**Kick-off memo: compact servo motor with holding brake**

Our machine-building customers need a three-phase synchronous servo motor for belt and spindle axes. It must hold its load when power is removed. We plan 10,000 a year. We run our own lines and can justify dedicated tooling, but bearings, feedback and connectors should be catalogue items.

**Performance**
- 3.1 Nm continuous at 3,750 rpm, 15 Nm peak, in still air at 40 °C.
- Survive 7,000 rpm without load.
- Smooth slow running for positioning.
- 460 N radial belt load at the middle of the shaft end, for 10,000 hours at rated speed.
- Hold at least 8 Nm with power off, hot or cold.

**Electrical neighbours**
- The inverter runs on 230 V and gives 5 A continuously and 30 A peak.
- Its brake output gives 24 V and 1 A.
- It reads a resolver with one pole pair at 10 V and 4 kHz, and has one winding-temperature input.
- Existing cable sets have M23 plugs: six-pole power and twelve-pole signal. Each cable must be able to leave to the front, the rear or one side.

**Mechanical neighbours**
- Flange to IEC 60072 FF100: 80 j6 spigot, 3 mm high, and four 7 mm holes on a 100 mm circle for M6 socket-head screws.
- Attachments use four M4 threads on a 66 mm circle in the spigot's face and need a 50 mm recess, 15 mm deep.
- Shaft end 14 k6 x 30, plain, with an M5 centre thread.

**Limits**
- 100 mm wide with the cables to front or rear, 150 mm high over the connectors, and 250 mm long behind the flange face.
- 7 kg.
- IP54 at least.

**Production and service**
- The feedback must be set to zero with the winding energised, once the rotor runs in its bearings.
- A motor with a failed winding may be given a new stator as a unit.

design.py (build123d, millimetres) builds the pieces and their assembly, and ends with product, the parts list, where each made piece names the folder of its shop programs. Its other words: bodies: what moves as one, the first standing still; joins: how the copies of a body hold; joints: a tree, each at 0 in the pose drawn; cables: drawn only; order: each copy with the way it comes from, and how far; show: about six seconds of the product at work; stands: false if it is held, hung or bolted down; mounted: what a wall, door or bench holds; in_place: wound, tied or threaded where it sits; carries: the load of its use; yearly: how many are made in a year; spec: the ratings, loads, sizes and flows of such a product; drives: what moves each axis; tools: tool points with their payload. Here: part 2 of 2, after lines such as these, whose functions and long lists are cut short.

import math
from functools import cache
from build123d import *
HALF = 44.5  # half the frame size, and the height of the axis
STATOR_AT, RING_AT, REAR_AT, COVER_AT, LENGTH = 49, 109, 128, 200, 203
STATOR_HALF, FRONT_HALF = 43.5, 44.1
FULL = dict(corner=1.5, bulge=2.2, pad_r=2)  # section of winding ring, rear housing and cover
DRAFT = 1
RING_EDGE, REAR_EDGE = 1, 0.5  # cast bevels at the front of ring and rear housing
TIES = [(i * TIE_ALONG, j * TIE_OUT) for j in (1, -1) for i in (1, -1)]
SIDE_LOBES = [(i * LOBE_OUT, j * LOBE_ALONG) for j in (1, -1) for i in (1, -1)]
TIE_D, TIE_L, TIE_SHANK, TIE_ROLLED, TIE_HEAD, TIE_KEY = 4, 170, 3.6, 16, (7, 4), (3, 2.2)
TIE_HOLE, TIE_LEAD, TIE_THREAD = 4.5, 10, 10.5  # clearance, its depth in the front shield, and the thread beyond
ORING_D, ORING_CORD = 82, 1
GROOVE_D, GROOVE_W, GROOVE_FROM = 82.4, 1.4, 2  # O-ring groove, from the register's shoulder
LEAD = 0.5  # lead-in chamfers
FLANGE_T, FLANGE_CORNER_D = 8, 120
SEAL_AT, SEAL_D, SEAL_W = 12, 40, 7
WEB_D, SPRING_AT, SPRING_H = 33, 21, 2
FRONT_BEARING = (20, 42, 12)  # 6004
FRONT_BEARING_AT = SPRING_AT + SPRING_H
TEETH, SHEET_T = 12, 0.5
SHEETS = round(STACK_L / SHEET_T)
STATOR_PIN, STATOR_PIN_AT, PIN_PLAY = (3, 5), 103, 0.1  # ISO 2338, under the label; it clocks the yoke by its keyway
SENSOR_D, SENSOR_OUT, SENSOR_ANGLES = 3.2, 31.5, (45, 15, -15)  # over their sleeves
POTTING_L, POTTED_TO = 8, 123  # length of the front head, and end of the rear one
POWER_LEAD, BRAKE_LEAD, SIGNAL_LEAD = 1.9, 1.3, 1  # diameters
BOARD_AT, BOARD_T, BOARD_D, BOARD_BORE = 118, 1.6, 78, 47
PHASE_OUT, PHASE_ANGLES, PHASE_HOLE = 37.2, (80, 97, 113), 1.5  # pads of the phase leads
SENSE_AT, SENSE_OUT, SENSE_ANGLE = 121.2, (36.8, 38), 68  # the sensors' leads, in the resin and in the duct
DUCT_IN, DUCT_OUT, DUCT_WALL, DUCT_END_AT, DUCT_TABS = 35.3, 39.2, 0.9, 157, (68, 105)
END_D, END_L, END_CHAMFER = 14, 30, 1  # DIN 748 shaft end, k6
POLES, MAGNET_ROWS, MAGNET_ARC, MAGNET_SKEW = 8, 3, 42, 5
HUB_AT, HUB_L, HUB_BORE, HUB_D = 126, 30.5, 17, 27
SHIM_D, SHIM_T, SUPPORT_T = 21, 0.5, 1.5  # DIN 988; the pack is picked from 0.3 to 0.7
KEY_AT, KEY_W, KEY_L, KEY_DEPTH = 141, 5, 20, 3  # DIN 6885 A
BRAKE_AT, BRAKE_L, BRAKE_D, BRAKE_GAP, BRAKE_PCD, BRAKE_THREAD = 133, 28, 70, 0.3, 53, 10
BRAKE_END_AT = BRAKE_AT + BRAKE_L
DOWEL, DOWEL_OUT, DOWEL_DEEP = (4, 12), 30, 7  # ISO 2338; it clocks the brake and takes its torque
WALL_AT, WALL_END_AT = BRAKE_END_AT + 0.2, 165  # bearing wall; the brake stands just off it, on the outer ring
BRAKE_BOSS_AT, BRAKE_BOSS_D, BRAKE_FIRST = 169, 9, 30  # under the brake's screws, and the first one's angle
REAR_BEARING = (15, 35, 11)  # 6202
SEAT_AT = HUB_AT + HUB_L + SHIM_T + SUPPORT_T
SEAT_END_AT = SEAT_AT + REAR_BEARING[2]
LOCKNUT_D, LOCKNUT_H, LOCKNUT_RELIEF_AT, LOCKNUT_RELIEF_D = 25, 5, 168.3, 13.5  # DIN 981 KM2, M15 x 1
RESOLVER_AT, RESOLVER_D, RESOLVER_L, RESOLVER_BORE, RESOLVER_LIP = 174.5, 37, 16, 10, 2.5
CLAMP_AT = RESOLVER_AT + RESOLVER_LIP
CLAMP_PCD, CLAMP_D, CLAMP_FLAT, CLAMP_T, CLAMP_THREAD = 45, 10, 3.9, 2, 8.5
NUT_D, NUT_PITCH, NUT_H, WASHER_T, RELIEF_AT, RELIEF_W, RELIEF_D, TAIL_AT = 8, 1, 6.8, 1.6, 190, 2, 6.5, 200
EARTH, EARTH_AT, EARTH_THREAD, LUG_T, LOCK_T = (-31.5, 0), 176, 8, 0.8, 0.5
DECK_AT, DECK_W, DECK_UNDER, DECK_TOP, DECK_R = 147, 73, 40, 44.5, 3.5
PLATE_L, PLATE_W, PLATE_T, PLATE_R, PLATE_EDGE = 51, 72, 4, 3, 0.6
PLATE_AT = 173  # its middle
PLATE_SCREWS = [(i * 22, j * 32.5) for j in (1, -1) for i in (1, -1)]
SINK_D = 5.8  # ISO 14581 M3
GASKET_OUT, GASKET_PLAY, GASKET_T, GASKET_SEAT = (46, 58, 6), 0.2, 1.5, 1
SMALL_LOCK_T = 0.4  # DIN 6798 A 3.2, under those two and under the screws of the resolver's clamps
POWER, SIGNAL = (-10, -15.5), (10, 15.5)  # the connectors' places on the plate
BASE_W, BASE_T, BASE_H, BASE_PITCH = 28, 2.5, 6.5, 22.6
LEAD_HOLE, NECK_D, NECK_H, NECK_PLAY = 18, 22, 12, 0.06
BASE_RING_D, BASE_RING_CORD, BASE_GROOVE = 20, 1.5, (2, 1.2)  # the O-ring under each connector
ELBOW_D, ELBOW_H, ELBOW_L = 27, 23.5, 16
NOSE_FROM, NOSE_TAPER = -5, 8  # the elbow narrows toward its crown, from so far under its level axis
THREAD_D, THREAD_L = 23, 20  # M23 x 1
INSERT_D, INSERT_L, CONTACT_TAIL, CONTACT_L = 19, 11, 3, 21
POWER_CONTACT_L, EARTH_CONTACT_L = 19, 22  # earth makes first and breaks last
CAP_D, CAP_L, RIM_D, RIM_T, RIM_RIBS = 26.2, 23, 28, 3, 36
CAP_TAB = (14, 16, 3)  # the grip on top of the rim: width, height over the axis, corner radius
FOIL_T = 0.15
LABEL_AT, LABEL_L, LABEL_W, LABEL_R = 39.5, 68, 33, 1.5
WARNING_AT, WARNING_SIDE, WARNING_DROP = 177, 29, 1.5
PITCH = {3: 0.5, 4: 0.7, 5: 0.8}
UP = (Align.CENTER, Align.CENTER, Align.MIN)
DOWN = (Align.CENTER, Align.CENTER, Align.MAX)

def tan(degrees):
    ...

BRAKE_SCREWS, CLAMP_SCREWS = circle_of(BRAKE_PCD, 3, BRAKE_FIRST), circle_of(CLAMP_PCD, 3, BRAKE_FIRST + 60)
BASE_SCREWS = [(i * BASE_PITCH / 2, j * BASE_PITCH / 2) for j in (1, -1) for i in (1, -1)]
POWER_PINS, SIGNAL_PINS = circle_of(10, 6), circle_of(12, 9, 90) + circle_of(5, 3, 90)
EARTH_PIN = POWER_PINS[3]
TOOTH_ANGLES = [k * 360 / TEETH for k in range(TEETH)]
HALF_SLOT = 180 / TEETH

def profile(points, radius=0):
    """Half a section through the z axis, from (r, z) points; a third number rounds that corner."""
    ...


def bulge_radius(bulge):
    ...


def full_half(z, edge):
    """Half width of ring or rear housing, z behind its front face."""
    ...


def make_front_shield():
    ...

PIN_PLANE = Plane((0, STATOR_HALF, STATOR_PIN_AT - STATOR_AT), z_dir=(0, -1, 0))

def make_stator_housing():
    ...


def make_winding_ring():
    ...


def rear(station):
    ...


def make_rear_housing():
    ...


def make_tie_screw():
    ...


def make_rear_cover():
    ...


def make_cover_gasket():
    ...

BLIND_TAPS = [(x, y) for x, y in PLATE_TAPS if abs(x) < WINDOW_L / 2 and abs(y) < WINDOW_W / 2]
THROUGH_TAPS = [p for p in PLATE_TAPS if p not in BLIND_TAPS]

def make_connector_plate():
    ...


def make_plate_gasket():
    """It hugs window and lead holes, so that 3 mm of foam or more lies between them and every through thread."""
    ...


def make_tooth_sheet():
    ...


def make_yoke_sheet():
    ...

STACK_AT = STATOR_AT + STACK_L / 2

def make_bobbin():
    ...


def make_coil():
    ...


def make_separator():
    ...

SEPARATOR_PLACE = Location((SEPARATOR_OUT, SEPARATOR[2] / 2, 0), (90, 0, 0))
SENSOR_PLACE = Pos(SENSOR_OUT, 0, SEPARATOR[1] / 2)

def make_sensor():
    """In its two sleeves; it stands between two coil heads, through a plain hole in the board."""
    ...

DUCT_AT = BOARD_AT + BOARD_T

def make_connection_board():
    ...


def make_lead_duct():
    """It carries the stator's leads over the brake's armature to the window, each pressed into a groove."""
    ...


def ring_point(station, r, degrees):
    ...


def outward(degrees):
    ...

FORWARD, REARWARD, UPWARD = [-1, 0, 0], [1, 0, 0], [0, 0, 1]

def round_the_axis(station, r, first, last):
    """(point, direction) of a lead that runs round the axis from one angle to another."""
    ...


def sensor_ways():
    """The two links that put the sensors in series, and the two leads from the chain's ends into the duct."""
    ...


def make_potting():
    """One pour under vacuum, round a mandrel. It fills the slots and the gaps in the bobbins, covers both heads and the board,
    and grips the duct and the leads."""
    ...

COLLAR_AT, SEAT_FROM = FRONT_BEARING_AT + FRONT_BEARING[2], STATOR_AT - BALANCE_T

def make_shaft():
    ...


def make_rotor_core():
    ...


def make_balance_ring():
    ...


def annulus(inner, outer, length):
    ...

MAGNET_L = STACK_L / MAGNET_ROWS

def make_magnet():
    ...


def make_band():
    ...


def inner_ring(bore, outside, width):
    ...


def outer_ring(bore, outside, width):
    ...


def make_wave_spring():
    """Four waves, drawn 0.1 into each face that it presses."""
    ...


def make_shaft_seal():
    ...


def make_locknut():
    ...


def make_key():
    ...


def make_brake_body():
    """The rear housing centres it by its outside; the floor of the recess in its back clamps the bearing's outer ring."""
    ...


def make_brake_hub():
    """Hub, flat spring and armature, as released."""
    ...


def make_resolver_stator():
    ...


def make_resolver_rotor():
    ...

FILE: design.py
def make_resolver_clamp():
    """With its flat turned inward it lets the resolver pass."""
    with BuildPart() as clamp:
        with BuildSketch() as outline:
            Circle(CLAMP_D / 2)
            with Locations((CLAMP_FLAT, 0)):
                Rectangle(CLAMP_D, CLAMP_D, align=(Align.MIN, Align.CENTER), mode=Mode.SUBTRACT)
            fillet(outline.vertices().filter_by(lambda v: v.X > 0), 1)
            Circle(3.2 / 2, mode=Mode.SUBTRACT)
        extrude(amount=CLAMP_T)
    return clamp.part


# ======== Connectors and labels

def make_connector_base():
    with BuildPart() as base:
        with BuildSketch():
            RectangleRounded(BASE_W, BASE_W, 2.7)
            with Locations(*BASE_SCREWS):
                Circle(3.2 / 2, mode=Mode.SUBTRACT)
        extrude(amount=BASE_T)
        with BuildSketch(Plane.XY.offset(BASE_T)):
            Rectangle(ELBOW_D + 0.4, ELBOW_D + 0.4)
            with GridLocations(BASE_PITCH + 4, BASE_PITCH + 4, 2, 2):
                RectangleRounded(10.4, 10.4, 3.2, mode=Mode.SUBTRACT)
        extrude(amount=BASE_H - BASE_T)
        Cylinder((NECK_D - NECK_PLAY) / 2, NECK_H, align=UP)
        chamfer(base.edges().group_by(Axis.Z)[-1], LEAD)
        Cylinder(LEAD_HOLE / 2, NECK_H, align=UP, mode=Mode.SUBTRACT)
        revolve(annulus(BASE_RING_D, BASE_RING_D + 2 * BASE_GROOVE[0], BASE_GROOVE[1]), Axis.Z, mode=Mode.SUBTRACT)
    return base.part


def mitred(d, down, out):
    """Two tubes' worth of solid, of diameter d, that meet in a mitre at the origin."""
    mitre = Plane((0, 0, 0), z_dir=(1, 0, 1))
    with BuildPart() as upright:
        with Locations((0, 0, -down)):
            Cylinder(d / 2, down + d, align=UP, rotation=(0, 0, 45))
        split(bisect_by=mitre, keep=Keep.BOTTOM)
    with BuildPart() as both:
        add(upright.part)
        with BuildPart(mode=Mode.PRIVATE) as level:
            with Locations((out, 0, 0)):
                Cylinder(d / 2, out + d, align=DOWN, rotation=(0, 90, 0))
            split(bisect_by=mitre, keep=Keep.TOP)
        add(level.part)
    return both.part


def make_connector_elbow():
    """Its origin is where its two axes cross."""
    down, r = ELBOW_H - BASE_H, ELBOW_D / 2
    along = Plane.YZ.offset(ELBOW_L)
    with BuildPart() as nose:
        with BuildSketch(Plane.XY.offset(NOSE_FROM)):
            with Locations((ELBOW_L, 0)):
                SlotCenterToCenter(2 * ELBOW_L, ELBOW_D + 0.2)
        extrude(amount=ELBOW_D, taper=NOSE_TAPER)
        extrude(nose.faces().sort_by(Axis.Z)[0], amount=down)
    with BuildPart() as elbow:
        add(mitred(ELBOW_D, down, ELBOW_L))
        add(nose.part, mode=Mode.INTERSECT)
        crown = Plane((-r, 0, r - 1.8), x_dir=(1, 0, tan(7)), z_dir=(-tan(7), 0, 1))
        split(bisect_by=crown, keep=Keep.BOTTOM)
        with Locations(crown * Pos(7, 0)):
            Hole(1.4, 1)
        with BuildSketch(along):
            Circle(THREAD_D / 2)
        extrude(amount=THREAD_L)
        chamfer(elbow.edges().group_by(Axis.X)[-1], LEAD)
        add(mitred(INSERT_D - 1, down, ELBOW_L), mode=Mode.SUBTRACT)
        with BuildSketch(along):
            Circle(INSERT_D / 2)
        extrude(amount=THREAD_L, mode=Mode.SUBTRACT)
        with Locations((0, 0, -down)):
            Cylinder(NECK_D / 2, NECK_H - BASE_H + 0.1, align=UP, mode=Mode.SUBTRACT)
    return elbow.part


def insert(pins, d):
    with BuildPart() as body:
        with BuildSketch():
            Circle(INSERT_D / 2)
            with Locations(*pins):
                Circle(d / 2, mode=Mode.SUBTRACT)
        extrude(amount=INSERT_L)
        with Locations((0, INSERT_D / 2 - 1.2, INSERT_L)):  # the plug's key
            Box(2, 2, THREAD_L - INSERT_L - 1, align=UP)
    return body.part


def contact(d, length):
    with BuildPart() as pin:
        Cylinder(d / 2, length, align=UP)
        fillet(pin.edges().group_by(Axis.Z)[-1], 0.4 * d)
    return pin.part


def make_earth_spring():
    """It grips the earth contact behind the insert; its leaf is drawn 0.1 into the elbow's bare bore."""
    thick, bore = 0.3, LEAD_HOLE / 2 + EARTH_PIN[0]
    leaf = [(-1.2, 0), (1 - bore, 0), (-bore, -3.5), (0.4 - bore, -4.5), (0.4 + thick - bore, -4.5), (thick - bore, -3.5), (1.2 - bore, -thick), (-1.2, -thick)]
    with BuildPart() as spring:
        with BuildSketch(Plane.XZ):
            Polygon(*leaf, align=None)
        extrude(amount=1.2, both=True)
        Cylinder(1.7, thick, align=DOWN)
        Cylinder(1, thick, align=DOWN, mode=Mode.SUBTRACT)
    return spring.part


CAP_GRIP, CAP_TIGHT = 6, 0.7  # the band that stretches over the thread's crests: length, and undersize across


def cap_room():
    r, tight, floor = THREAD_D / 2, (THREAD_D - CAP_TIGHT) / 2, CAP_L - 1.5
    with BuildPart() as room:
        revolve(profile([(0, 0), (r + 0.4, 0), (r + 0.2, LEAD), (r + 0.1, THREAD_L - CAP_GRIP - 2), (tight, THREAD_L - CAP_GRIP),
                         (tight - 0.1, floor, 0.6), (0, floor)]), Axis.Z)
    return room.part


def cap_outside():
    with BuildPart() as cap:
        Cone(CAP_D / 2, CAP_D / 2 + 0.3, CAP_L - RIM_T, align=UP)
        with BuildSketch(Plane.XY.offset(CAP_L - RIM_T)):
            Circle(RIM_D / 2)
            with PolarLocations(RIM_D / 2 - 0.2, RIM_RIBS):
                Circle(0.7)
            RectangleRounded(*CAP_TAB, align=(Align.CENTER, Align.MIN))
        extrude(amount=RIM_T)
    return cap.part


def make_cap():
    with BuildPart() as cap:
        add(cap_outside())
        add(cap_room(), mode=Mode.SUBTRACT)
    return cap.part


LABEL_RISE = math.degrees(math.atan2(FRONT_HALF - STATOR_HALF, STATOR_AT - FLANGE_T))


def make_rating_label():
    """x = 0 at the seam, where it follows the front shield's draft."""
    front = STATOR_AT - LABEL_AT
    under = [(-front, front * tan(LABEL_RISE)), (0, 0), (LABEL_L - front, 0)]
    with BuildPart() as label:
        with BuildSketch(Plane.XZ):
            Polygon(*under, *[(x, z + FOIL_T) for x, z in under[::-1]], align=None)
        extrude(amount=LABEL_W / 2, both=True)
        fillet(label.edges().filter_by(Axis.Z).filter_by(lambda e: abs(e.center().X) > 1), LABEL_R)
    return label.part


WARNING_R = bulge_radius(FULL["bulge"])


def warning_outline():
    with BuildSketch() as triangle:
        RegularPolygon(WARNING_SIDE / math.sqrt(3), 3, rotation=90)
        fillet(triangle.vertices(), 1.5)
    return triangle.sketch


def make_warning_label():
    """Curved about x to lie on the housing's side; y = 0 is the side's middle."""
    with BuildPart() as label:
        extrude(Pos(0, -WARNING_DROP) * warning_outline(), amount=5, both=True)
        with BuildSketch(Plane.YZ):
            with Locations((0, -WARNING_R)):
                Circle(WARNING_R + FOIL_T)
                Circle(WARNING_R, mode=Mode.SUBTRACT)
        extrude(amount=WARNING_SIDE, both=True, mode=Mode.INTERSECT)
    return label.part


# ======== Standard parts

def screw(d, length, head, key, floor):
    """head: (r, z) from the shank outward and up to the axis; key: its hexagon socket, down to z = floor."""
    with BuildPart() as part:
        revolve(profile([(0, -length), (0.38 * d, -length), (d / 2, 0.12 * d - length), (d / 2, head[0][1]), *head, (0, head[-1][1])]), Axis.Z)
        with BuildSketch(Plane.XY.offset(floor)):
            RegularPolygon(key / 2, 6, major_radius=False)
        extrude(amount=d, mode=Mode.SUBTRACT)
    return part.part


def cap_screw(d, length):
    r, key = {3: (2.75, 2.5), 4: (3.5, 3)}[d]
    return screw(d, length, [(r, 0), (r, 0.9 * d), (r - 0.08 * d, d)], key, 0.45 * d)


def button_screw(d, length):
    r, key = {3: (2.85, 2), 4: (3.8, 2.5)}[d]
    return screw(d, length, [(r, 0), (r, 0.08 * d), (0.9 * r, 0.22 * d), (0.68 * r, 0.42 * d), (0.42 * r, 0.55 * d)], key, 0.22 * d)


def countersunk_screw(d, length):
    return screw(d, length, [(d / 2 + 0.01, (d - SINK_D) / 2), (SINK_D / 2 - 0.15, -0.15), (SINK_D / 2 - 0.15, 0)], 2, -1.1)


def make_nut():
    with BuildPart() as nut:
        with BuildSketch():
            RegularPolygon(13 / 2, 6, major_radius=False)
        extrude(amount=NUT_H)
        revolve(profile([(NUT_D / 2, 0), (6.5, 0), (7.6, 0.8), (7.6, NUT_H - 0.8), (6.5, NUT_H), (NUT_D / 2, NUT_H)]), Axis.Z, mode=Mode.INTERSECT)
    return nut.part


def washer(bore, outside, thick):
    with BuildPart() as ring:
        revolve(annulus(bore, outside, thick), Axis.Z)
    return ring.part


def dowel(d, length):
    with BuildPart() as pin:
        Cylinder(d / 2, length, align=UP)
        chamfer(pin.edges().filter_by(GeomType.CIRCLE), d / 10)
    return pin.part


def o_ring(bore, cord):
    with BuildPart() as ring:
        Torus((bore + cord) / 2, cord / 2)
    return ring.part


LUG_L = 12


def make_earth_lug():
    with BuildPart() as lug:
        with BuildSketch():
            Circle(4)
            Rectangle(3, LUG_L, align=(Align.CENTER, Align.MIN))
            Circle(4.3 / 2, mode=Mode.SUBTRACT)
        extrude(amount=LUG_T)
        with BuildSketch(Plane.XZ.offset(-LUG_L)):
            with Locations((0, 1.9)):
                Circle(1.8)
        extrude(amount=6)
    return lug.part


# ======== Assembly

def at(station, x=0, y=0, turn=0):
    """On the motor's axis at that station; x is sideways and y up."""
    return Plane((station, 0, HALF), x_dir=(0, 1, 0), z_dir=(1, 0, 0)).location * Pos(x, y) * Rot(0, 0, turn)


def on_plate(x, y, z=0):
    return Pos(PLATE_AT + x, y, HALF + DECK_TOP + PLATE_T + z)


def in_connector(place, out, x=0, y=0):
    """On a connector's level axis, so far out from its upright one."""
    return on_plate(*place, ELBOW_H) * Plane((out, 0, 0), x_dir=(0, 1, 0), z_dir=(1, 0, 0)).location * Pos(x, y)


ORINGS_AT = [seam + way * (GROOVE_FROM + GROOVE_W / 2) for seam, way in ((STATOR_AT, -1), (RING_AT, 1), (REAR_AT, 1))]
WARNING_PLACE = Plane((WARNING_AT, -full_half(rear(WARNING_AT), REAR_EDGE), HALF), x_dir=(1, tan(DRAFT), 0), z_dir=(tan(DRAFT), -1, 0)).location
CONTACT_AT = ELBOW_L - CONTACT_TAIL

if __name__ == "__main__":
    tooth_sheet, yoke_sheet, bobbin, coil, separator, sensor = make_tooth_sheet(), make_yoke_sheet(), make_bobbin(), make_coil(), make_separator(), make_sensor()
    magnet, balance_ring, clamp, oring = make_magnet(), make_balance_ring(), make_resolver_clamp(), o_ring(ORING_D, ORING_CORD)
    base, elbow, cap, power_pin, signal_pin = make_connector_base(), make_connector_elbow(), make_cap(), contact(2, POWER_CONTACT_L), contact(1, CONTACT_L)
    tie, brake_screw, small_screw = make_tie_screw(), cap_screw(4, 16), cap_screw(3, 8)
    cover_screw, base_screw, plate_screw = button_screw(4, 10), button_screw(3, 6), countersunk_screw(3, 8)
    bond_screw, lock_washer, base_ring = button_screw(3, 8), washer(3.2, 6, SMALL_LOCK_T), o_ring(BASE_RING_D, BASE_RING_CORD)
    assembly = Compound(children=[
        at(0) * make_front_shield(),  # Front shield-1
        at(STATOR_AT) * make_stator_housing(),  # Stator housing-1
        at(STATOR_AT) * PIN_PLANE.location * dowel(*STATOR_PIN),  # Stator pin-1
        at(RING_AT) * make_winding_ring(),  # Winding ring-1
        at(REAR_AT) * make_rear_housing(),  # Rear housing-1
        at(COVER_AT) * make_rear_cover(),  # Rear cover-1
        at(COVER_AT) * make_cover_gasket(),  # Cover gasket-1
        *[at(station) * oring for station in ORINGS_AT],  # Housing O-ring
        *[at(COVER_AT, *p) * tie for p in TIES],  # Tie screw
        *[at(LENGTH, *p) * cover_screw for p in SIDE_LOBES],  # Cover screw
        *[at(STATOR_AT + k * SHEET_T) * yoke_sheet for k in range(SHEETS)],  # Yoke sheet
        *[at(STATOR_AT + k * SHEET_T) * tooth_sheet for k in range(SHEETS)],  # Tooth sheet
        *[at(STACK_AT, turn=a) * bobbin for a in TOOTH_ANGLES],  # Bobbin
        *[at(STACK_AT, turn=a) * coil for a in TOOTH_ANGLES],  # Coil
        *[at(STACK_AT, turn=a + HALF_SLOT) * SEPARATOR_PLACE * separator for a in TOOTH_ANGLES],  # Phase separator
        at(STACK_AT, turn=SENSOR_ANGLES[0]) * SENSOR_PLACE * sensor,  # Temperature sensor-1
        *[at(STACK_AT, turn=a) * SENSOR_PLACE * sensor for a in SENSOR_ANGLES[1:]],  # Thermistor
        at(STACK_AT) * make_potting(),  # Potting-1
        at(BOARD_AT) * make_connection_board(),  # Connection board-1
        at(DUCT_AT) * make_lead_duct(),  # Lead duct-1
        at(0) * make_shaft(),  # Shaft-1
        at(STATOR_AT) * make_rotor_core(),  # Rotor core-1
        *[at(station) * balance_ring for station in (SEAT_FROM, RING_AT)],  # Balance ring
        *[at(STATOR_AT + row * MAGNET_L, turn=k * 360 / POLES + row * MAGNET_SKEW) * magnet for row in range(MAGNET_ROWS) for k in range(POLES)],  # Magnet
        at(SEAT_FROM) * make_band(),  # Magnet band-1
        at(FRONT_BEARING_AT) * inner_ring(*FRONT_BEARING),  # Front bearing inner ring-1
        at(FRONT_BEARING_AT) * outer_ring(*FRONT_BEARING),  # Front bearing outer ring-1
        at(SPRING_AT) * make_wave_spring(),  # Wave spring-1
        at(SEAL_AT) * make_shaft_seal(),  # Shaft seal-1
        at(SEAT_AT) * inner_ring(*REAR_BEARING),  # Rear bearing inner ring-1
        at(SEAT_AT) * outer_ring(*REAR_BEARING),  # Rear bearing outer ring-1
        at(SEAT_END_AT) * make_locknut(),  # Bearing nut-1
        at(SEAT_AT - SUPPORT_T) * washer(REAR_BEARING[0], SHIM_D, SUPPORT_T),  # Support ring-1
        Pos(KEY_AT, 0, HALF + HUB_BORE / 2 - KEY_DEPTH) * make_key(),  # Key-1
        at(HUB_AT + HUB_L) * washer(REAR_BEARING[0], SHIM_D, SHIM_T),  # Brake shim-1
        at(HUB_AT) * make_brake_hub(),  # Brake hub-1
        at(BRAKE_AT) * make_brake_body(),  # Brake body-1
        at(BRAKE_END_AT - DOWEL_DEEP, DOWEL_OUT) * dowel(*DOWEL),  # Brake dowel-1
        *[at(BRAKE_BOSS_AT, *p) * brake_screw for p in BRAKE_SCREWS],  # Brake screw
        at(RESOLVER_AT) * make_resolver_rotor(),  # Resolver rotor-1
        at(RESOLVER_AT) * make_resolver_stator(),  # Resolver stator-1
        at(RESOLVER_AT + RESOLVER_L) * washer(8.4, 16, WASHER_T),  # Resolver washer-1
        at(RESOLVER_AT + RESOLVER_L + WASHER_T) * make_nut(),  # Resolver nut-1
        *[at(CLAMP_AT, x, y, math.degrees(math.atan2(y, x))) * clamp for x, y in CLAMP_SCREWS],  # Resolver clamp
        *[at(CLAMP_AT + CLAMP_T, *p) * lock_washer for p in CLAMP_SCREWS],  # Clamp lock washer
        *[at(CLAMP_AT + CLAMP_T + SMALL_LOCK_T, *p) * small_screw for p in CLAMP_SCREWS],  # Clamp screw
        at(EARTH_AT, *EARTH) * make_earth_lug(),  # Earth lug-1
        at(EARTH_AT + LUG_T, *EARTH) * washer(4.3, 8, LOCK_T),  # Earth washer-1
        at(EARTH_AT + LUG_T + LOCK_T, *EARTH) * cap_screw(4, 8),  # Earth screw-1
        on_plate(0, 0, -PLATE_T - GASKET_SEAT) * make_plate_gasket(),  # Plate gasket-1
        on_plate(0, 0, -PLATE_T) * make_connector_plate(),  # Connector plate-1
        *[on_plate(*p) * plate_screw for p in PLATE_SCREWS],  # Plate screw
        *[on_plate(*p, BASE_GROOVE[1] / 2) * base_ring for p in (POWER, SIGNAL)],  # Connector O-ring
        *[on_plate(*p) * base for p in (POWER, SIGNAL)],  # Connector base
        *[on_plate(*p, BASE_T) * base_screw for p in THROUGH_TAPS],  # Connector screw
        *[on_plate(*p, BASE_T) * lock_washer for p in BLIND_TAPS],  # Bonding washer
        *[on_plate(*p, BASE_T + SMALL_LOCK_T) * bond_screw for p in BLIND_TAPS],  # Bonding screw
        *[on_plate(*p, ELBOW_H) * elbow for p in (POWER, SIGNAL)],  # Connector elbow
        in_connector(POWER, ELBOW_L) * insert(POWER_PINS, 2),  # Power insert-1
        in_connector(SIGNAL, ELBOW_L) * insert(SIGNAL_PINS, 1),  # Signal insert-1
        *[in_connector(POWER, CONTACT_AT, *p) * power_pin for p in POWER_PINS if p != EARTH_PIN],  # Power contact
        in_connector(POWER, CONTACT_AT, *EARTH_PIN) * contact(2, EARTH_CONTACT_L),  # Earth contact-1
        in_connector(POWER, ELBOW_L, *EARTH_PIN) * make_earth_spring(),  # Earth spring-1
        *[in_connector(SIGNAL, CONTACT_AT, *p) * signal_pin for p in SIGNAL_PINS],  # Signal contact
        *[in_connector(p, ELBOW_L) * cap for p in (POWER, SIGNAL)],  # Connector cap
        Pos(STATOR_AT, 0, HALF + STATOR_HALF) * make_rating_label(),  # Rating label-1
        WARNING_PLACE * make_warning_label(),  # Warning label-1
    ])


# ======== Product

def copies(name, count):
    return [f"{name}-{k}" for k in range(1, count + 1)]


def made(name, material, finish, **more):
    return {name: {"folder": name.lower().replace(" ", "_"), "material": material, "finish": finish, **more}}


def bought(name, what, material=None, finish=None, grams=None, **more):
    given = {"material": material, "finish": finish, "grams": grams}
    return {name: {"bought": what, **{k: v for k, v in given.items() if v}, **more}}


def female(d, points, z0, z1):
    return [{"male": False, "d": d, "pitch": PITCH[d], "from": [x, y, z0], "to": [x, y, z1]} for x, y in points]


def put(names, way, travel):
    return {"put": [names] if isinstance(names, str) else names, "from": way, "travel": travel}


def swivel(name, k, place, degrees, **more):
    return {"name": f"{name} swivel", "type": "hinge", "on": "frame", "moves": f"{name} connector", "axis": UPWARD, "range": degrees,
            "at": list(on_plate(*place, BASE_H).position), "holds_by": [f"Connector base-{k}", f"Connector elbow-{k}"], **more}


def lead(d, colour, start, place, pin, rise):
    """A lead from its first points, up through the plate at rise (from the connector's axis), to a contact's tail."""
    x, y, floor = PLATE_AT + place[0], place[1], HALF + DECK_TOP + PLATE_T
    connector = "power connector" if place == POWER else "signal connector"
    turning = [([x + rise[0], y + rise[1], floor + BASE_H + 1.5], UPWARD), ([x + CONTACT_AT, y + pin[0], floor + ELBOW_H + pin[1]], REARWARD)]
    fixed = [*start, ([x + rise[0], y + rise[1], floor - 1], UPWARD)]
    return {"d": d, "finish": f"{colour} plastic", "through": [*(["frame", *p] for p in fixed), *([connector, *p] for p in turning)]}


# Service loops in the resolver's room. Drawn out, each gives 60 mm, so that its lead stands 35 mm out of the connector to be crimped
LOOP_AT, LOOP_UP, PHASE_LANES, PHASE_LOOP_R, BRAKE_LOOP_R = 183, 30.5, (-8.6, -10.7, -12.8), 6.5, 8.3
RESOLVER_LANE_AT, RESOLVER_LOOP, SENSE_LANES_AT = 181, (22.5, 31.5), (170, 178)


def through_duct(r, degrees):
    return [(ring_point(station, r, degrees), REARWARD) for station in (POTTED_TO + 2, DUCT_END_AT)]


def hairpin(start, lane, radius):
    """From start through the bearing wall, down into the room, round an upright loop, and forward again under the plate."""
    x, y, z = start
    low, high = HALF + LOOP_UP - radius, HALF + LOOP_UP + radius
    middle = [WALL_END_AT + 6, 0.4 * y + 0.6 * lane, 0.55 * z + 0.45 * low]
    return [(middle, [(LOOP_AT - x) / 1.6, lane - y, low - z]), ([LOOP_AT, lane, low], REARWARD), ([LOOP_AT + radius, lane, HALF + LOOP_UP], UPWARD),
            ([LOOP_AT, lane, high], FORWARD), ([LOOP_AT - 11, lane, high + 1], FORWARD)]


def cables():
    """All leads."""
    power = []
    for colour, angle, lane in zip(("black", "brown", "grey"), PHASE_ANGLES, PHASE_LANES):
        duct = through_duct(PHASE_OUT, angle)
        way = [(ring_point(DUCT_AT, PHASE_OUT, angle), REARWARD), *duct, *hairpin(duct[-1][0], lane, PHASE_LOOP_R)]
        power.append((POWER_LEAD, colour, way, (0.5, lane - POWER[1])))
    lug = [EARTH_AT + 1.9, EARTH[0], HALF + LUG_L]  # the lug is screwed down after its lead is crimped
    earth = [(lug, UPWARD), ([lug[0] - 2.5, -24, HALF + 24], [-0.3, 0.7, 0.65]), ([lug[0] - 8, -15.8, HALF + 34], [-0.4, 0.2, 0.9])]
    power.append((POWER_LEAD, "green", earth, (3, 0)))
    for colour, angle, lane in zip(("red", "blue"), (107, 103), PHASE_LANES[::-1]):
        start = [(ring_point(station, BRAKE_D / 2 - 1, angle), REARWARD) for station in (BRAKE_END_AT, WALL_END_AT - 2)]
        power.append((BRAKE_LEAD, colour, [*start, *hairpin(start[-1][0], lane, BRAKE_LOOP_R)], (2.5, lane - POWER[1])))

    links, ends = sensor_ways()
    signal, (out, back) = [], SENSE_LANES_AT
    for colour, way, r, rise in zip(("white", "brown"), ends, SENSE_OUT, (-3.5, -2)):
        loop = [(ring_point(WALL_END_AT, r, SENSE_ANGLE), REARWARD), *round_the_axis(out, r - 3, 59, 22), (ring_point((out + back) / 2, r - 3, 15), REARWARD),
                *round_the_axis(back, r - 3, 22, 55)]
        signal.append((SIGNAL_LEAD, colour, [*way, through_duct(r, SENSE_ANGLE)[-1], *loop], (back - PLATE_AT - SIGNAL[0], rise)))
    inner, outer = RESOLVER_LOOP
    for k, colour in enumerate(("red", "black", "yellow", "blue", "orange", "grey")):
        lane = RESOLVER_LANE_AT + 1.2 * k
        loop = [(ring_point(lane, RESOLVER_D / 2, 55), outward(55)), *round_the_axis(lane, inner, 43, -3),
                (ring_point(lane, (inner + outer) / 2, -14), outward(-14)), *round_the_axis(lane, outer, -5, 55)]
        signal.append((SIGNAL_LEAD, colour, loop, (lane - PLATE_AT - SIGNAL[0], -3)))
    signal_pins = [SIGNAL_PINS[k] for k in (1, 0, 2, 8, 3, 7, 4, 5)]
    return [*(lead(d, colour, start, place, pin, rise) for leads, place, pins in ((power, POWER, POWER_PINS), (signal, SIGNAL, signal_pins))
              for (d, colour, start, rise), pin in zip(leads, pins)),
            *({"d": SIGNAL_LEAD, "finish": "white plastic", "through": [["frame", *p] for p in way]} for way in links)]


BRAKE = "permanent-magnet holding brake 24 V 16 W 12 Nm"
SOCKET = "M23 angled socket housing, flange 28 x 28, swivels with friction"
RESOLVER = "frameless resolver size 15, 1 pole pair, 10 V 4 kHz, ratio 0.3"
LOCK_WASHER = "serrated lock washer DIN 6798 A 3.2"
YOKE, STAR, BOBBINS, COILS = copies("Yoke sheet", SHEETS), copies("Tooth sheet", SHEETS), copies("Bobbin", TEETH), copies("Coil", TEETH)
MAGNETS, SEPARATORS = copies("Magnet", POLES * MAGNET_ROWS), copies("Phase separator", TEETH)
SENSORS = ["Temperature sensor-1", *copies("Thermistor", 2)]
POWER_CONTACTS, SIGNAL_CONTACTS = [*copies("Power contact", len(POWER_PINS) - 1), "Earth contact-1"], copies("Signal contact", len(SIGNAL_PINS))
RATED_NM, PEAK_NM, RATED_RPM, RADIAL_N = 3.1, 15, 3750, 460

product = {
    "name": "Synchronous servo motor MCS 09F38 with brake and resolver",
    "yearly": 10000,
    "pieces": {
        # The flange's face and spigot, and every joint face of the housings, are masked and stay bare too
        **made("Front shield", "aluminium A380", "black paint", inside="aluminium",
               threads=female(TIE_D, TIES, STATOR_AT - TIE_LEAD, STATOR_AT - TIE_LEAD - TIE_THREAD)),
        **made("Stator housing", "aluminium 6063-T6", "black paint", inside="aluminium"),
        **made("Winding ring", "aluminium A380", "black paint", inside="aluminium"),
        **made("Rear housing", "aluminium A380", "black paint", inside="aluminium"),
        **made("Rear cover", "aluminium A380", "black paint"),

        **made("Tie screw", "bolt steel 23MnB4", "blackened steel",
               threads=[{"male": True, "d": TIE_D, "pitch": PITCH[TIE_D], "from": [0, 0, -TIE_L], "to": [0, 0, TIE_ROLLED - TIE_L]}]),
        # The plate's underside and the connectors' seats on it stay bare
        **made("Connector plate", "aluminium A380", "black paint"),
        # Both gaskets are closed-cell EPDM, squeezed by a third against solid stops
        **made("Cover gasket", "foam", "black rubber"),
        **made("Plate gasket", "foam", "black rubber"),
        **made("Yoke sheet", "electrical steel M400-50A", "steel"),
        **made("Tooth sheet", "electrical steel M400-50A", "steel"),
        **made("Bobbin", "PA6-GF30 V0", "white plastic"),
        **made("Phase separator", "PET", "#e8dcb0 plastic"),
        **made("Connection board", "FR4", "green plastic"),
        **made("Lead duct", "PA6-GF30 V0", "black plastic"),
        **made("Shaft", "steel C45", "steel"),
        **made("Rotor core", "free-cutting steel 11SMnPb30", "steel"),
        **made("Balance ring", "brass C360", "brass"),
        **made("Resolver clamp", "structural steel S355", "zinc steel"),
        **made("Connector cap", "TPE", "black plastic"),
        **made("Rating label", "PET", "white plastic"),
        **made("Warning label", "PET", "#e6c23c plastic"),
        # Wire, resin and cord are bought; the maker winds the coils and the band, and pours the potting
        **bought("Coil", "enamelled copper winding wire 0.8 mm class F, 38 turns", "copper", "copper", 26),
        **bought("Potting", "filled epoxy potting resin class F, 0.8 W/mK, 18 kV/mm", "resin", "clear", 90),
        **bought("Temperature sensor", "silicon temperature sensor KTY 83-110 with leads, double sleeved, reinforced insulation 4 kV",
                 "bakelite", "black plastic", 0.3),
        **bought("Thermistor", "PTC thermistor 150 C, DIN 44081, with leads, double sleeved, reinforced insulation 4 kV", "bakelite", "blue plastic", 0.3),
        **bought("Magnet", "NdFeB arc magnet N45UH 43.5 x 37.5 x 20, 42 degrees, nickel plated", "steel", "nickel", 6.7),
        **bought("Magnet band", "aramid filament cord, wound wet with epoxy", "fabric", "#d8b64a plastic", 3.2),
        **bought("Front bearing inner ring", "BEARING 6004"),
        **bought("Front bearing outer ring", "BEARING 6004"),
        **bought("Rear bearing inner ring", "BEARING 6202"),
        **bought("Rear bearing outer ring", "BEARING 6202"),
        **bought("Wave spring", "wave spring washer for bearing 42 mm, free height 3.5, 120 N", "spring steel", "blackened steel", 1.1, flexible=True),
        **bought("Shaft seal", "radial shaft seal DIN 3760 A 20 x 40 x 7 FKM", "rubber FKM", "#5a3a2a rubber", 11),
        **bought("Housing O-ring", f"ORING {ORING_D}x{ORING_CORD}"),
        **bought("Brake body", BRAKE, "steel", "zinc steel", 640, threads=female(4, BRAKE_SCREWS, BRAKE_L, BRAKE_L - BRAKE_THREAD)),
        **bought("Brake hub", BRAKE, "steel", "blackened steel", 205),
        **bought("Brake shim", "shim rings DIN 988 15 x 21, pack of 0.1, 0.2 and 0.2", "steel", "steel", 0.7),
        **bought("Key", "parallel key DIN 6885 A 5 x 5 x 20", "steel C45", "steel", 3.7),
        **bought("Support ring", "support ring DIN 988 S 15 x 21 x 1.5, hardened and ground", "steel", "steel", 2),
        **bought("Bearing nut", "locknut DIN 981 KM2, M15 x 1", "steel", "steel", 10,
                 threads=[{"male": False, "d": REAR_BEARING[0], "pitch": NUT_PITCH, "from": [0, 0, 0], "to": [0, 0, LOCKNUT_H]}]),
        **bought("Brake dowel", "ISO2338 {}x{}".format(*DOWEL)),
        **bought("Stator pin", "ISO2338 {}x{}".format(*STATOR_PIN)),
        **bought("Resolver stator", RESOLVER, "steel", "stainless steel", 70),
        **bought("Resolver rotor", RESOLVER, "steel", "copper", 25),
        **bought("Resolver washer", "ISO7089 M8"),
        **bought("Resolver nut", "ISO4032 M8x1"),
        **bought("Earth lug", "ring cable lug M4 for 1 mm2, tinned", "copper", "tin", 1),
        **bought("Connector O-ring", f"ORING {BASE_RING_D}x{BASE_RING_CORD}"),
        **bought("Connector base", SOCKET, "zinc", "black paint", 25),
        **bought("Connector elbow", SOCKET, "zinc", "black paint", 80),
        **bought("Power insert", "M23 insert 6 poles 630 V 30 A", "PA6-GF30 V0", "orange plastic", 4),
        **bought("Signal insert", "M23 insert 12 poles 125 V 7 A", "PA6-GF30 V0", "green plastic", 4),
        **bought("Power contact", "M23 crimp pin 2 mm 30 A", "brass C360", "gold", 0.6),
        **bought("Earth contact", "M23 crimp pin 2 mm 30 A, leading, for protective earth", "brass C360", "gold", 0.7),
        **bought("Earth spring", "M23 earth spring, contact to shell", "phosphor bronze", "tin", 0.05, flexible=True),
        **bought("Signal contact", "M23 crimp pin 1 mm 7 A", "brass C360", "gold", 0.15),
        **bought("Cover screw", "ISO7380 M4x10", finish="blackened steel"),
        **bought("Brake screw", "ISO4762 M4x16"),
        **bought("Clamp screw", "ISO4762 M3x8"),
        **bought("Clamp lock washer", LOCK_WASHER, "spring steel", "zinc steel", 0.05),
        **bought("Earth washer", "serrated lock washer DIN 6798 A 4.3", "spring steel", "zinc steel", 0.1),
        **bought("Earth screw", "ISO4762 M4x8"),
        **bought("Connector screw", "ISO7380 M3x6", finish="blackened steel"),
        **bought("Bonding screw", "ISO7380 M3x8", finish="blackened steel"),
        **bought("Bonding washer", LOCK_WASHER, "spring steel", "zinc steel", 0.05),
        **bought("Plate screw", "countersunk screw ISO 14581 M3 x 8", "steel", "blackened steel", 0.5,
                 threads=[{"male": True, "d": 3, "pitch": PITCH[3], "from": [0, 0, -1.5], "to": [0, 0, -8]}]),
    },
    "bodies": {
        "frame": ["Front shield-1"],
        "rotor": ["Shaft-1", "Rotor core-1", *copies("Balance ring", 2), *MAGNETS, "Magnet band-1", "Front bearing inner ring-1",
                  "Rear bearing inner ring-1", "Bearing nut-1", "Key-1", "Brake shim-1", "Brake hub-1", "Support ring-1",
                  "Resolver rotor-1", "Resolver washer-1", "Resolver nut-1"],
        "power connector": ["Connector elbow-1", "Power insert-1", *POWER_CONTACTS, "Earth spring-1", "Connector cap-1"],
        "signal connector": ["Connector elbow-2", "Signal insert-1", *SIGNAL_CONTACTS, "Connector cap-2"],
    },
    "joins": [
        *[[a, b, "glue"] for stack in (YOKE, STAR) for a, b in zip(stack, stack[1:])],
        # The yoke is shrunk onto the star, and the housing onto the yoke, each at 160 C
        *[[tooth, yoke, "press"] for tooth, yoke in zip(STAR, YOKE)],
        *[[sheet, "Stator housing-1", "press"] for sheet in YOKE],
        ["Stator pin-1", "Stator housing-1", "press"], ["Brake dowel-1", "Brake body-1", "press"],
        *[["Potting-1", part, "glue"] for part in ("Stator housing-1", YOKE[0], YOKE[-1], STAR[0], STAR[-1], *BOBBINS, *COILS, *SEPARATORS,
                                                   *SENSORS, "Connection board-1", "Lead duct-1")],
        *[[coil, "Connection board-1", "solder"] for coil in COILS],
        # The bearings' seats are ground to k5 and the seal is 0.3 oversize; they are drawn at their nominal sizes
        *[[part, "Shaft-1", "press"] for part in ("Rotor core-1", *copies("Balance ring", 2), "Front bearing inner ring-1", "Rear bearing inner ring-1")],
        ["Shaft seal-1", "Front shield-1", "press"],
        *[[m, part, "glue"] for m in MAGNETS for part in ("Rotor core-1", "Magnet band-1")],
        *[[ring, "Magnet band-1", "glue"] for ring in copies("Balance ring", 2)],
        # Like these nuts, all screws but those on lock washers are set in locking compound
        ["Resolver nut-1", "Shaft-1", "glue"], ["Bearing nut-1", "Shaft-1", "glue"],
        *[[f"Connector cap-{k}", f"Connector elbow-{k}", "press"] for k in (1, 2)],
        # Inserts and contacts latch in, by catches that aren't drawn
        ["Power insert-1", "Connector elbow-1", "press"], ["Signal insert-1", "Connector elbow-2", "press"], ["Earth spring-1", "Earth contact-1", "press"],
        *[[pin, "Power insert-1", "press"] for pin in POWER_CONTACTS], *[[pin, "Signal insert-1", "press"] for pin in SIGNAL_CONTACTS],
        ["Rating label-1", "Stator housing-1", "glue"], ["Rating label-1", "Front shield-1", "glue"], ["Warning label-1", "Rear housing-1", "glue"],
    ],
    "joints": [{"name": "shaft", "type": "hinge", "on": "frame", "moves": "rotor", "at": [0, 0, HALF], "axis": REARWARD},
               # Each connector is turned by hand when the machine is wired, as far as its neighbour lets it.
               swivel("power", 1, POWER, [-255, 4]), swivel("signal", 2, SIGNAL, [-75, 184], after={"power swivel": -180})],
    # 0.71 Nm/A, 41 V at 1000 rpm and 1.6 ohm between terminals: 6 A gives 4.2 Nm at standstill, 30 A 15.5 Nm with the iron saturating.
    "drives": [{"joint": "shaft", "by": [STAR[SHEETS // 2], "Magnet band-1"], "rated": RATED_NM, "peak": PEAK_NM, "speed": RATED_RPM * 6, "brake": True}],
    "tools": [{"on": "Shaft-1", "at": [-END_L / 2, 0, HALF], "payload_kg": round(RADIAL_N / 9.81)}],
    "carries": [{"on": ["Shaft-1"], "newtons": RADIAL_N}],
    # The inverter stands in a cabinet, with the fuses, the current limit and the brake's suppressor; all leads end at the two connectors.
    # Its stop input removes the phases' power and drops the brake.
    # Phases U, V, W: inverter, 230 V class, 5 A rated, 30 A peak; power contacts 1 to 3, 0.75 mm2 leads, board, four coils each, star point.
    # Earth: the leading contact, its spring to the shell, and a 0.75 mm2 lead to the lug on the bare boss in the rear housing;
    # a lock washer bonds each connector's base to the plate, and bare joint faces and screws bond the rest.
    # Brake: inverter's brake output, 24 V 0.65 A; power contacts 4 and 5, one lead each to the brake's coil.
    # Resolver: excitation 10 V 4 kHz 50 mA from the inverter, sine and cosine back to it; three pairs to the signal contacts.
    # Temperature: inverter's sensor input, 2 mA; one double-insulated pair from the signal contacts to sensor and thermistors in series, off the board.
    # The service loops also give the leads room to twist in the swivels.
    "cables": cables(),
    "stands": False,
    "mounted": ["Front shield-1"],
    "order": [
        *[{"group": f"wound bobbin {k + 1}", "steps": [{"put": [BOBBINS[k]]}, {"put": [COILS[k]], "in_place": "wound"}]} for k in range(TEETH)],
        # Each stack is counted to its height, pressed, and baked at 190 C until its varnish has bonded.
        {"group": "tooth star", "steps": [
            {"put": STAR[:1]}, *[put(sheet, REARWARD, 5) for sheet in STAR[1:]],
            *[put(f"@wound bobbin {k + 1}", outward(a), 15) for k, a in enumerate(TOOTH_ANGLES)]]},
        {"group": "stator core", "steps": [
            {"put": YOKE[:1]}, *[put(sheet, REARWARD, 5) for sheet in YOKE[1:]],
            put("@tooth star", REARWARD, 75), put(SEPARATORS, REARWARD, 80), put("Connection board-1", REARWARD, 10),
            put(SENSORS, REARWARD, 15), put("Lead duct-1", REARWARD, 10)]},
        # The dowel is pressed in while the brake's body lies alone on the anvil, on its pole faces.
        {"group": "brake", "steps": [{"put": ["Brake body-1"]}, put("Brake dowel-1", REARWARD, 15), put("Brake hub-1", FORWARD, 35)]},
        {"group": "rotor", "steps": [
            {"put": ["Shaft-1"]}, put("Balance ring-1", REARWARD, 160), put("Rotor core-1", REARWARD, 155), put("Balance ring-2", REARWARD, 95),
            *[put(MAGNETS[row * POLES + k], outward(k * 360 / POLES + row * MAGNET_SKEW + MAGNET_ARC / 2), 10) for row in range(MAGNET_ROWS) for k in range(POLES)],
            {"put": ["Magnet band-1"], "in_place": "wound"},
            put(["Front bearing inner ring-1", "Front bearing outer ring-1"], FORWARD, 70),
            put("Key-1", UPWARD, 10), put("@brake", REARWARD, 80),
            # With the brake shut, shims go in until a depth gauge finds the support ring standing the brake's gap above the floor of its recess.
            put("Brake shim-1", REARWARD, 50), put("Support ring-1", REARWARD, 50),
            put(["Rear bearing inner ring-1", "Rear bearing outer ring-1"], REARWARD, 45),
            put("Bearing nut-1", REARWARD, 35)]},  # to 10 Nm; a feeler then tries the released gap in the open, under the wave spring's load
        {"group": "front end", "steps": [{"put": ["Front shield-1"]}, put("Wave spring-1", REARWARD, 30)]},
        # Each socket is sold in one, and its elbow is swung aside to reach the screws; here it goes on after them
        {"group": "connectors", "steps": [
            {"put": ["Connector plate-1"]}, put(copies("Connector O-ring", 2), UPWARD, 5), put(copies("Connector base", 2), UPWARD, 10),
            put(copies("Connector screw", len(THROUGH_TAPS)), UPWARD, 20), put(copies("Bonding washer", 2), UPWARD, 20),
            put(copies("Bonding screw", 2), UPWARD, 20), put(copies("Connector elbow", 2), UPWARD, 15)]},
        {"group": "power insert", "steps": [{"put": ["Power insert-1"]}, put(POWER_CONTACTS, FORWARD, 25), put("Earth spring-1", FORWARD, 10)]},
        {"group": "signal insert", "steps": [{"put": ["Signal insert-1"]}, put(SIGNAL_CONTACTS, FORWARD, 25)]},
        {"put": ["Stator housing-1"]}, put("Stator pin-1", UPWARD, 10),
        put("@stator core", REARWARD, 80),  # its keyway along the pin, down to the shoulder
        {"put": ["Potting-1"], "in_place": "poured"},
        put("Housing O-ring-1", FORWARD, 10), put("Housing O-ring-2", REARWARD, 15),
        put("Winding ring-1", REARWARD, 15), put("Housing O-ring-3", REARWARD, 10),
        put("@front end", FORWARD, 20),
        put("@rotor", REARWARD, 170),  # between centres against the magnets' pull; the duct holds the leads clear
        # The brake's body is set true to the bearing with a sleeve, and its magnet keeps it so on the armature.
        # The leads go through the open window first; the shaft is turned until the dowel enters, and the brake is released to find its pilot.
        put("Rear housing-1", REARWARD, 80),
        put(copies("Tie screw", 4), REARWARD, 180),  # to 2.2 Nm, crosswise
        put(copies("Brake screw", 3), REARWARD, 50),  # to 2 Nm
        put("Shaft seal-1", FORWARD, 55),
        put(["Resolver rotor-1", "Resolver stator-1"], REARWARD, 30), put("Resolver washer-1", REARWARD, 15), put("Resolver nut-1", REARWARD, 15),
        *[{"put": [f"Resolver clamp-{k + 1}"], "path": [[0, 2 * x / math.hypot(x, y), 2 * y / math.hypot(x, y)], [30, 0, 0]]}
          for k, (x, y) in enumerate(CLAMP_SCREWS)],
        put(copies("Clamp lock washer", 3), REARWARD, 30), put(copies("Clamp screw", 3), REARWARD, 35),  # to 0.5 Nm, once the resolver is turned to zero
        put("Plate gasket-1", UPWARD, 10), put("@connectors", UPWARD, 20), put(copies("Plate screw", 4), UPWARD, 50),
        # The leads are crimped and latched into their inserts outside the connectors' mouths, then drawn back into their loops.
        put("@power insert", REARWARD, 30), put("@signal insert", REARWARD, 30),
        put("Earth lug-1", REARWARD, 30), put("Earth washer-1", REARWARD, 30), put("Earth screw-1", REARWARD, 35),
        put("Cover gasket-1", REARWARD, 10), put("Rear cover-1", REARWARD, 15), put(copies("Cover screw", 4), REARWARD, 15),
        put(copies("Connector cap", 2), REARWARD, 25), put("Rating label-1", UPWARD, 10), put("Warning label-1", [0, -1, 0], 10),
    ],
    "show": [{"move": {"shaft": 90}, "seconds": 0.8}, {"move": {"shaft": 270}, "seconds": 1}, {"move": {"shaft": -90}, "seconds": 1.2},
             {"move": {"shaft": 1440}, "seconds": 3, "steady": True}],
    "spec": {"grams": 6000, "size": [None, 2 * HALF, 132.5], "ip": 54, "volts": 230,
             "mates": [["Front shield-1", "PCD 100"], ["Shaft-1", "M5"]],
             "loads": [{"on": "Shaft-1", "newtons": RADIAL_N, "way": [0, 0, -1], "at": [-END_L / 2, 0, HALF]}, {"joint": "shaft", "newton_metres": PEAK_NM}]},
}
